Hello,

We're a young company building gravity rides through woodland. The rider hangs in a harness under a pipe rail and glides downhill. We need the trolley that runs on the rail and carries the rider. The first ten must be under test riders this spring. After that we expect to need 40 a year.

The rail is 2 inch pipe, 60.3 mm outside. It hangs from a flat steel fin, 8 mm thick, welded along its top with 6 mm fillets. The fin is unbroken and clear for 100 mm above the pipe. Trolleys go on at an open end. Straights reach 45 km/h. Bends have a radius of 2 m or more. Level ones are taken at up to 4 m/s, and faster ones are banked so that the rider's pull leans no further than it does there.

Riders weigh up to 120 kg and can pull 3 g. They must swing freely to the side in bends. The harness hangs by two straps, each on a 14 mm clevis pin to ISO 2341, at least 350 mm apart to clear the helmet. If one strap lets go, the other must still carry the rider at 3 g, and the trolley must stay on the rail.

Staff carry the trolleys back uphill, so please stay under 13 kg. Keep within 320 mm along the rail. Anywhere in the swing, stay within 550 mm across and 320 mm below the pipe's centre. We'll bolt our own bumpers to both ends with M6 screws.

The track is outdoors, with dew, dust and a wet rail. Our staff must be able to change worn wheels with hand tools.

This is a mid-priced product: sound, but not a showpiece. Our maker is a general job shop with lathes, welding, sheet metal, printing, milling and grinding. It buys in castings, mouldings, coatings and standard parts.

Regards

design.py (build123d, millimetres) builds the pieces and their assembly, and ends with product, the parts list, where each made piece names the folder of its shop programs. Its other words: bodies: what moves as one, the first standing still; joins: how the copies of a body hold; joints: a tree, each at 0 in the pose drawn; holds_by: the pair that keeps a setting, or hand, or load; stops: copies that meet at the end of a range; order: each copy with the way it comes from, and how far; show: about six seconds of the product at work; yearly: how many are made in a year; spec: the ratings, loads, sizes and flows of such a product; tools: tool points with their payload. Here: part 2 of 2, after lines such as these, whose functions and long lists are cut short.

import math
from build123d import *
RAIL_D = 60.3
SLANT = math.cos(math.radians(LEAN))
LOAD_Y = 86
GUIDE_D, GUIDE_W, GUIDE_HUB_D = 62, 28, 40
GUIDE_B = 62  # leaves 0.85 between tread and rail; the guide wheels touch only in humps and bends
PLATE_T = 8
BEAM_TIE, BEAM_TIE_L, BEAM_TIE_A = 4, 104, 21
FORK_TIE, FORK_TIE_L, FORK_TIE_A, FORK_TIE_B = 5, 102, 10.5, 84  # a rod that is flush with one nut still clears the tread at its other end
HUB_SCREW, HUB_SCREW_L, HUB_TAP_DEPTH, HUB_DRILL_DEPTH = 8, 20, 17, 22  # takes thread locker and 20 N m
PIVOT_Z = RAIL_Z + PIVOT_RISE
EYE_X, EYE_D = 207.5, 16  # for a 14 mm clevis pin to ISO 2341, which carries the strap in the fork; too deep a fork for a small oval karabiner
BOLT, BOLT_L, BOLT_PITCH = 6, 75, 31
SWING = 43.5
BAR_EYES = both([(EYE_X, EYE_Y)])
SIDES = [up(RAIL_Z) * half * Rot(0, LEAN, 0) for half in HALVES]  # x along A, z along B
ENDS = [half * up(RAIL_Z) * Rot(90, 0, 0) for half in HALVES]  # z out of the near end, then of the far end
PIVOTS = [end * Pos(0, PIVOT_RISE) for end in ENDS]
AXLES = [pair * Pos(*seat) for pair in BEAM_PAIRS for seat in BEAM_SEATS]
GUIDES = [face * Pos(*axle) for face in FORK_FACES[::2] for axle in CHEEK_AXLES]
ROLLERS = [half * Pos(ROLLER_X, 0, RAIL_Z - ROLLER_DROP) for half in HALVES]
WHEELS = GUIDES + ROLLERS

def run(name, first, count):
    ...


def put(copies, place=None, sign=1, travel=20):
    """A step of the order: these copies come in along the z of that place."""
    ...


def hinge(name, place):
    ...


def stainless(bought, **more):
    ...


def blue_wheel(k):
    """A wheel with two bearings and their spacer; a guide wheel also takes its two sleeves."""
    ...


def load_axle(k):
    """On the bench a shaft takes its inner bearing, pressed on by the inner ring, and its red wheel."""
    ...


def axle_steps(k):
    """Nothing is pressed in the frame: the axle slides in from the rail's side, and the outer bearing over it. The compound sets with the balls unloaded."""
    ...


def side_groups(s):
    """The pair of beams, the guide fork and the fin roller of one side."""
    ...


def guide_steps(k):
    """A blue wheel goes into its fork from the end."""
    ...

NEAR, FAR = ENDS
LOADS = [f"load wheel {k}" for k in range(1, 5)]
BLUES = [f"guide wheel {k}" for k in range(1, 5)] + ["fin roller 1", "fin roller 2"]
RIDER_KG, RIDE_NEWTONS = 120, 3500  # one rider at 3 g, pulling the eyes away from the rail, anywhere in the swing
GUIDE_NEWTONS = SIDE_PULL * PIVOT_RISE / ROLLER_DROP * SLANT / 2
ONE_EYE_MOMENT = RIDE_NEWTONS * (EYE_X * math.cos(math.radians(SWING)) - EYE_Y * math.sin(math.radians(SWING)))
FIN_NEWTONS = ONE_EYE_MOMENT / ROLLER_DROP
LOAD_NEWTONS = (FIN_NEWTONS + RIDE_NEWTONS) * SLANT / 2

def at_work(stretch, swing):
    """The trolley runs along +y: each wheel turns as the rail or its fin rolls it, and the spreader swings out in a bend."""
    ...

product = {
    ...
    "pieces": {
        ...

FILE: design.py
        "Shelf screw": stainless("ISO7380 M5x20"),
        "Spreader screw": stainless("ISO7380 M5x40"),
        "Post bolt": stainless(f"ISO4017 M{BOLT}x{BOLT_L}"),
        "Hub screw": stainless(f"ISO4017 M{HUB_SCREW}x{HUB_SCREW_L}"),
        "Beam tie rod": stainless(f"ROD M{BEAM_TIE}x{BEAM_TIE_L}"),
        "Fork tie rod": stainless(f"ROD M{FORK_TIE}x{FORK_TIE_L}"),
        "Beam tie nut": stainless("ISO10511 M4"),
        "Fork tie nut": stainless("ISO7040 M5"),
        "Spreader nut": stainless("ISO7040 M5"),
        "Post nut": stainless("ISO7040 M6"),
        "Axle nut": stainless("ISO7040 M8"),
        "Pivot nut": stainless("ISO7040 M12"),
        "Post washer": stainless("large washer ISO7093 M6, 18 x 1.6", grams=2.8),
        "Axle washer": stainless("ISO7089 M8"),
    },
    "bodies": {
        "body": ["End plate-1"],
        "spreader": [*run("Spreader plate", 1, 2), *run("Spreader core", 1, 2), *run("Spreader screw", 1, 12), *run("Spreader nut", 1, 12), *run("Post", 1, 2),
                     *run("Pivot bush", 1, 2), *run("Post washer", 1, 6), *run("Post bolt", 1, 3), *run("Post nut", 1, 3), *run("Swing buffer", 1, 4)],
        **{name: [f"{piece}-{k}" for piece in ("Load shaft", "Key", "Load hub", "Load tyre", "Hub washer", "Hub screw")]
           + run("Load bearing inner ring", 2 * k - 1, 2) + run("Circlip", 2 * k - 1, 2) for k, name in enumerate(LOADS, 1)},
        **{name: [f"Guide hub-{k}", f"Guide tyre-{k}", *run("Guide bearing outer ring", 2 * k - 1, 2)] for k, name in enumerate(BLUES, 1)},
    },
    "joins": [
        *[[f"Guide bearing outer ring-{n}", f"Guide hub-{(n + 1) // 2}", "press"] for n in range(1, 13)],
        *[[f"Axle sleeve-{n}", f"Guide bearing inner ring-{n}", "glue"] for n in range(1, 9)],
        *[[f"Load bearing inner ring-{2 * k - 1}", f"Load shaft-{k}", "press"] for k in range(1, 5)],
        *[[f"Load bearing inner ring-{2 * k}", f"Load shaft-{k}", "glue"] for k in range(1, 5)],
        *[[f"Load bearing outer ring-{n}", f"Beam-{beam}", "glue"] for n, beam in enumerate((2, 1, 2, 1, 4, 3, 4, 3), 1)],
        *[[f"Beam dowel-{n}", f"Beam spacer-{(n + 1) // 2}", "press"] for n in range(1, 9)],
        *[[f"Circlip-{n}", f"Load shaft-{(n + 1) // 2}", "snap"] for n in range(1, 9)],
        *[[f"Pivot bush-{k}", f"Post-{k}", "press"] for k in (1, 2)],
        *[[f"Roller pin-{k}", f"Roller shelf-{k}", "press"] for k in (1, 2)],
    ],
    "joints": [
        {**hinge("spreader", PIVOTS[1]), "name": "swing", "range": [-SWING, SWING], "holds_by": "load"},
        *[hinge(name, axle) for name, axle in zip(LOADS, AXLES)],
        *[hinge(name, wheel) for name, wheel in zip(BLUES, WHEELS)],
    ],
    "stops": [
        {"joint": "swing", "at": SWING, "between": ["Swing buffer-1", "Beam-1"]},
        {"joint": "swing", "at": -SWING, "between": ["Swing buffer-2", "Beam-3"]},
    ],
    # Gravity drives the trolley: it has no motor, supply, board or cable.
    "tools": [{"on": "Spreader plate-1", "at": [x, 0, PIVOT_Z + y], "payload_kg": RIDER_KG / 2} for x, y in BAR_EYES],
    "order": [
        *[blue_wheel(k) for k in range(1, 7)],
        *[load_axle(k) for k in range(1, 5)],
        *[group for s in (1, 2) for group in side_groups(s)],
        {"group": "spreader", "steps": [
            put("Spreader plate-2"), put("Spreader core-2", NEAR), put(run("Swing buffer", 3, 2), NEAR),
            put("Spreader core-1", NEAR), put(run("Swing buffer", 1, 2), NEAR), put("Spreader plate-1", NEAR),
            put(run("Spreader screw", 1, 12), NEAR, 1, 45), put(run("Spreader nut", 1, 12), FAR),
            put("Post-1", NEAR), put("Pivot bush-1", NEAR), put(run("Post washer", 1, 3), NEAR), put(run("Post bolt", 1, 3), NEAR, 1, 80),
            put("Post-2", FAR, 1, 30), put("Pivot bush-2", FAR), put("Pivot sleeve-1", NEAR, 1, 70), put(run("Post washer", 4, 3), FAR),
            put(run("Post nut", 1, 3), FAR), put("Thrust ring-1", NEAR), put("Thrust ring-2", FAR)]},
        put("End plate-2"),
        put(["@beams 1", "@beams 2"], NEAR, 1, 120),
        put(["@fork 1", "@fork 2"], NEAR, 1, 250),
        put(run("Roller bridge", 1, 2), NEAR, 1, 20),
        put("End plate-1", NEAR, 1, 120),
        put(run("Beam tie rod", 1, 12) + run("Fork tie rod", 1, 4), NEAR, 1, 110),
        put("@spreader", Location(), 1, 70),
        put("Pivot pin-1", NEAR, 1, 150),
        put(["@fin roller 1", "@fin roller 2"], Location(), -1, 70),
        put(run("Shelf screw", 1, 4), NEAR, 1, 25),
        put(run("Shelf screw", 5, 4), FAR, 1, 25),
        put(run("Beam tie nut", 1, 12) + run("Fork tie nut", 1, 4), NEAR),
        put(run("Beam tie nut", 13, 12) + run("Fork tie nut", 5, 4), FAR),
        *[put(f"{piece}-{k}", end, 1, 40) for k, end in enumerate(ENDS, 1) for piece in ("Boss washer", "Pivot boss", "Pivot nut")],
        *[step for k in range(1, 5) for step in guide_steps(k)],
        *[step for k in range(1, 5) for step in axle_steps(k)],
    ],
    "show": [at_work(stretch, swing) for stretch, swing in enumerate((30, 0, -30, 0), 1)],
    "spec": {
        "grams": 11500,
        "loads": [
            *[{"on": f"Spreader plate-{n}", "newtons": RIDE_NEWTONS / 4, "way": [0, 0, 1], "at": [x, side * 1.5 * PLATE_T, PIVOT_Z + y + EYE_D / 2]}
              for n, side in ((1, -1), (2, 1)) for x, y in BAR_EYES],
            {"joint": "swing", "newton_metres": round(ONE_EYE_MOMENT / 1000)},
            {"on": "Guide tyre-5", "newtons": round(FIN_NEWTONS, -1), "way": [1, 0, 0], "at": list((ROLLERS[0] * Pos(-GUIDE_D / 2, 0)).position)},
            {"on": "Load tyre-1", "newtons": round(LOAD_NEWTONS, -1), "way": [SLANT, 0, -SLANT], "at": list((SIDES[0] * Pos(RAIL_D / 2, LOAD_Y)).position)},
            {"on": "Guide tyre-1", "newtons": round(GUIDE_NEWTONS, -1), "way": [SLANT, 0, SLANT], "at": list((SIDES[0] * Pos(0, GUIDES[0].position.Y, GUIDE_B - GUIDE_D / 2)).position)},
        ],
    },
}
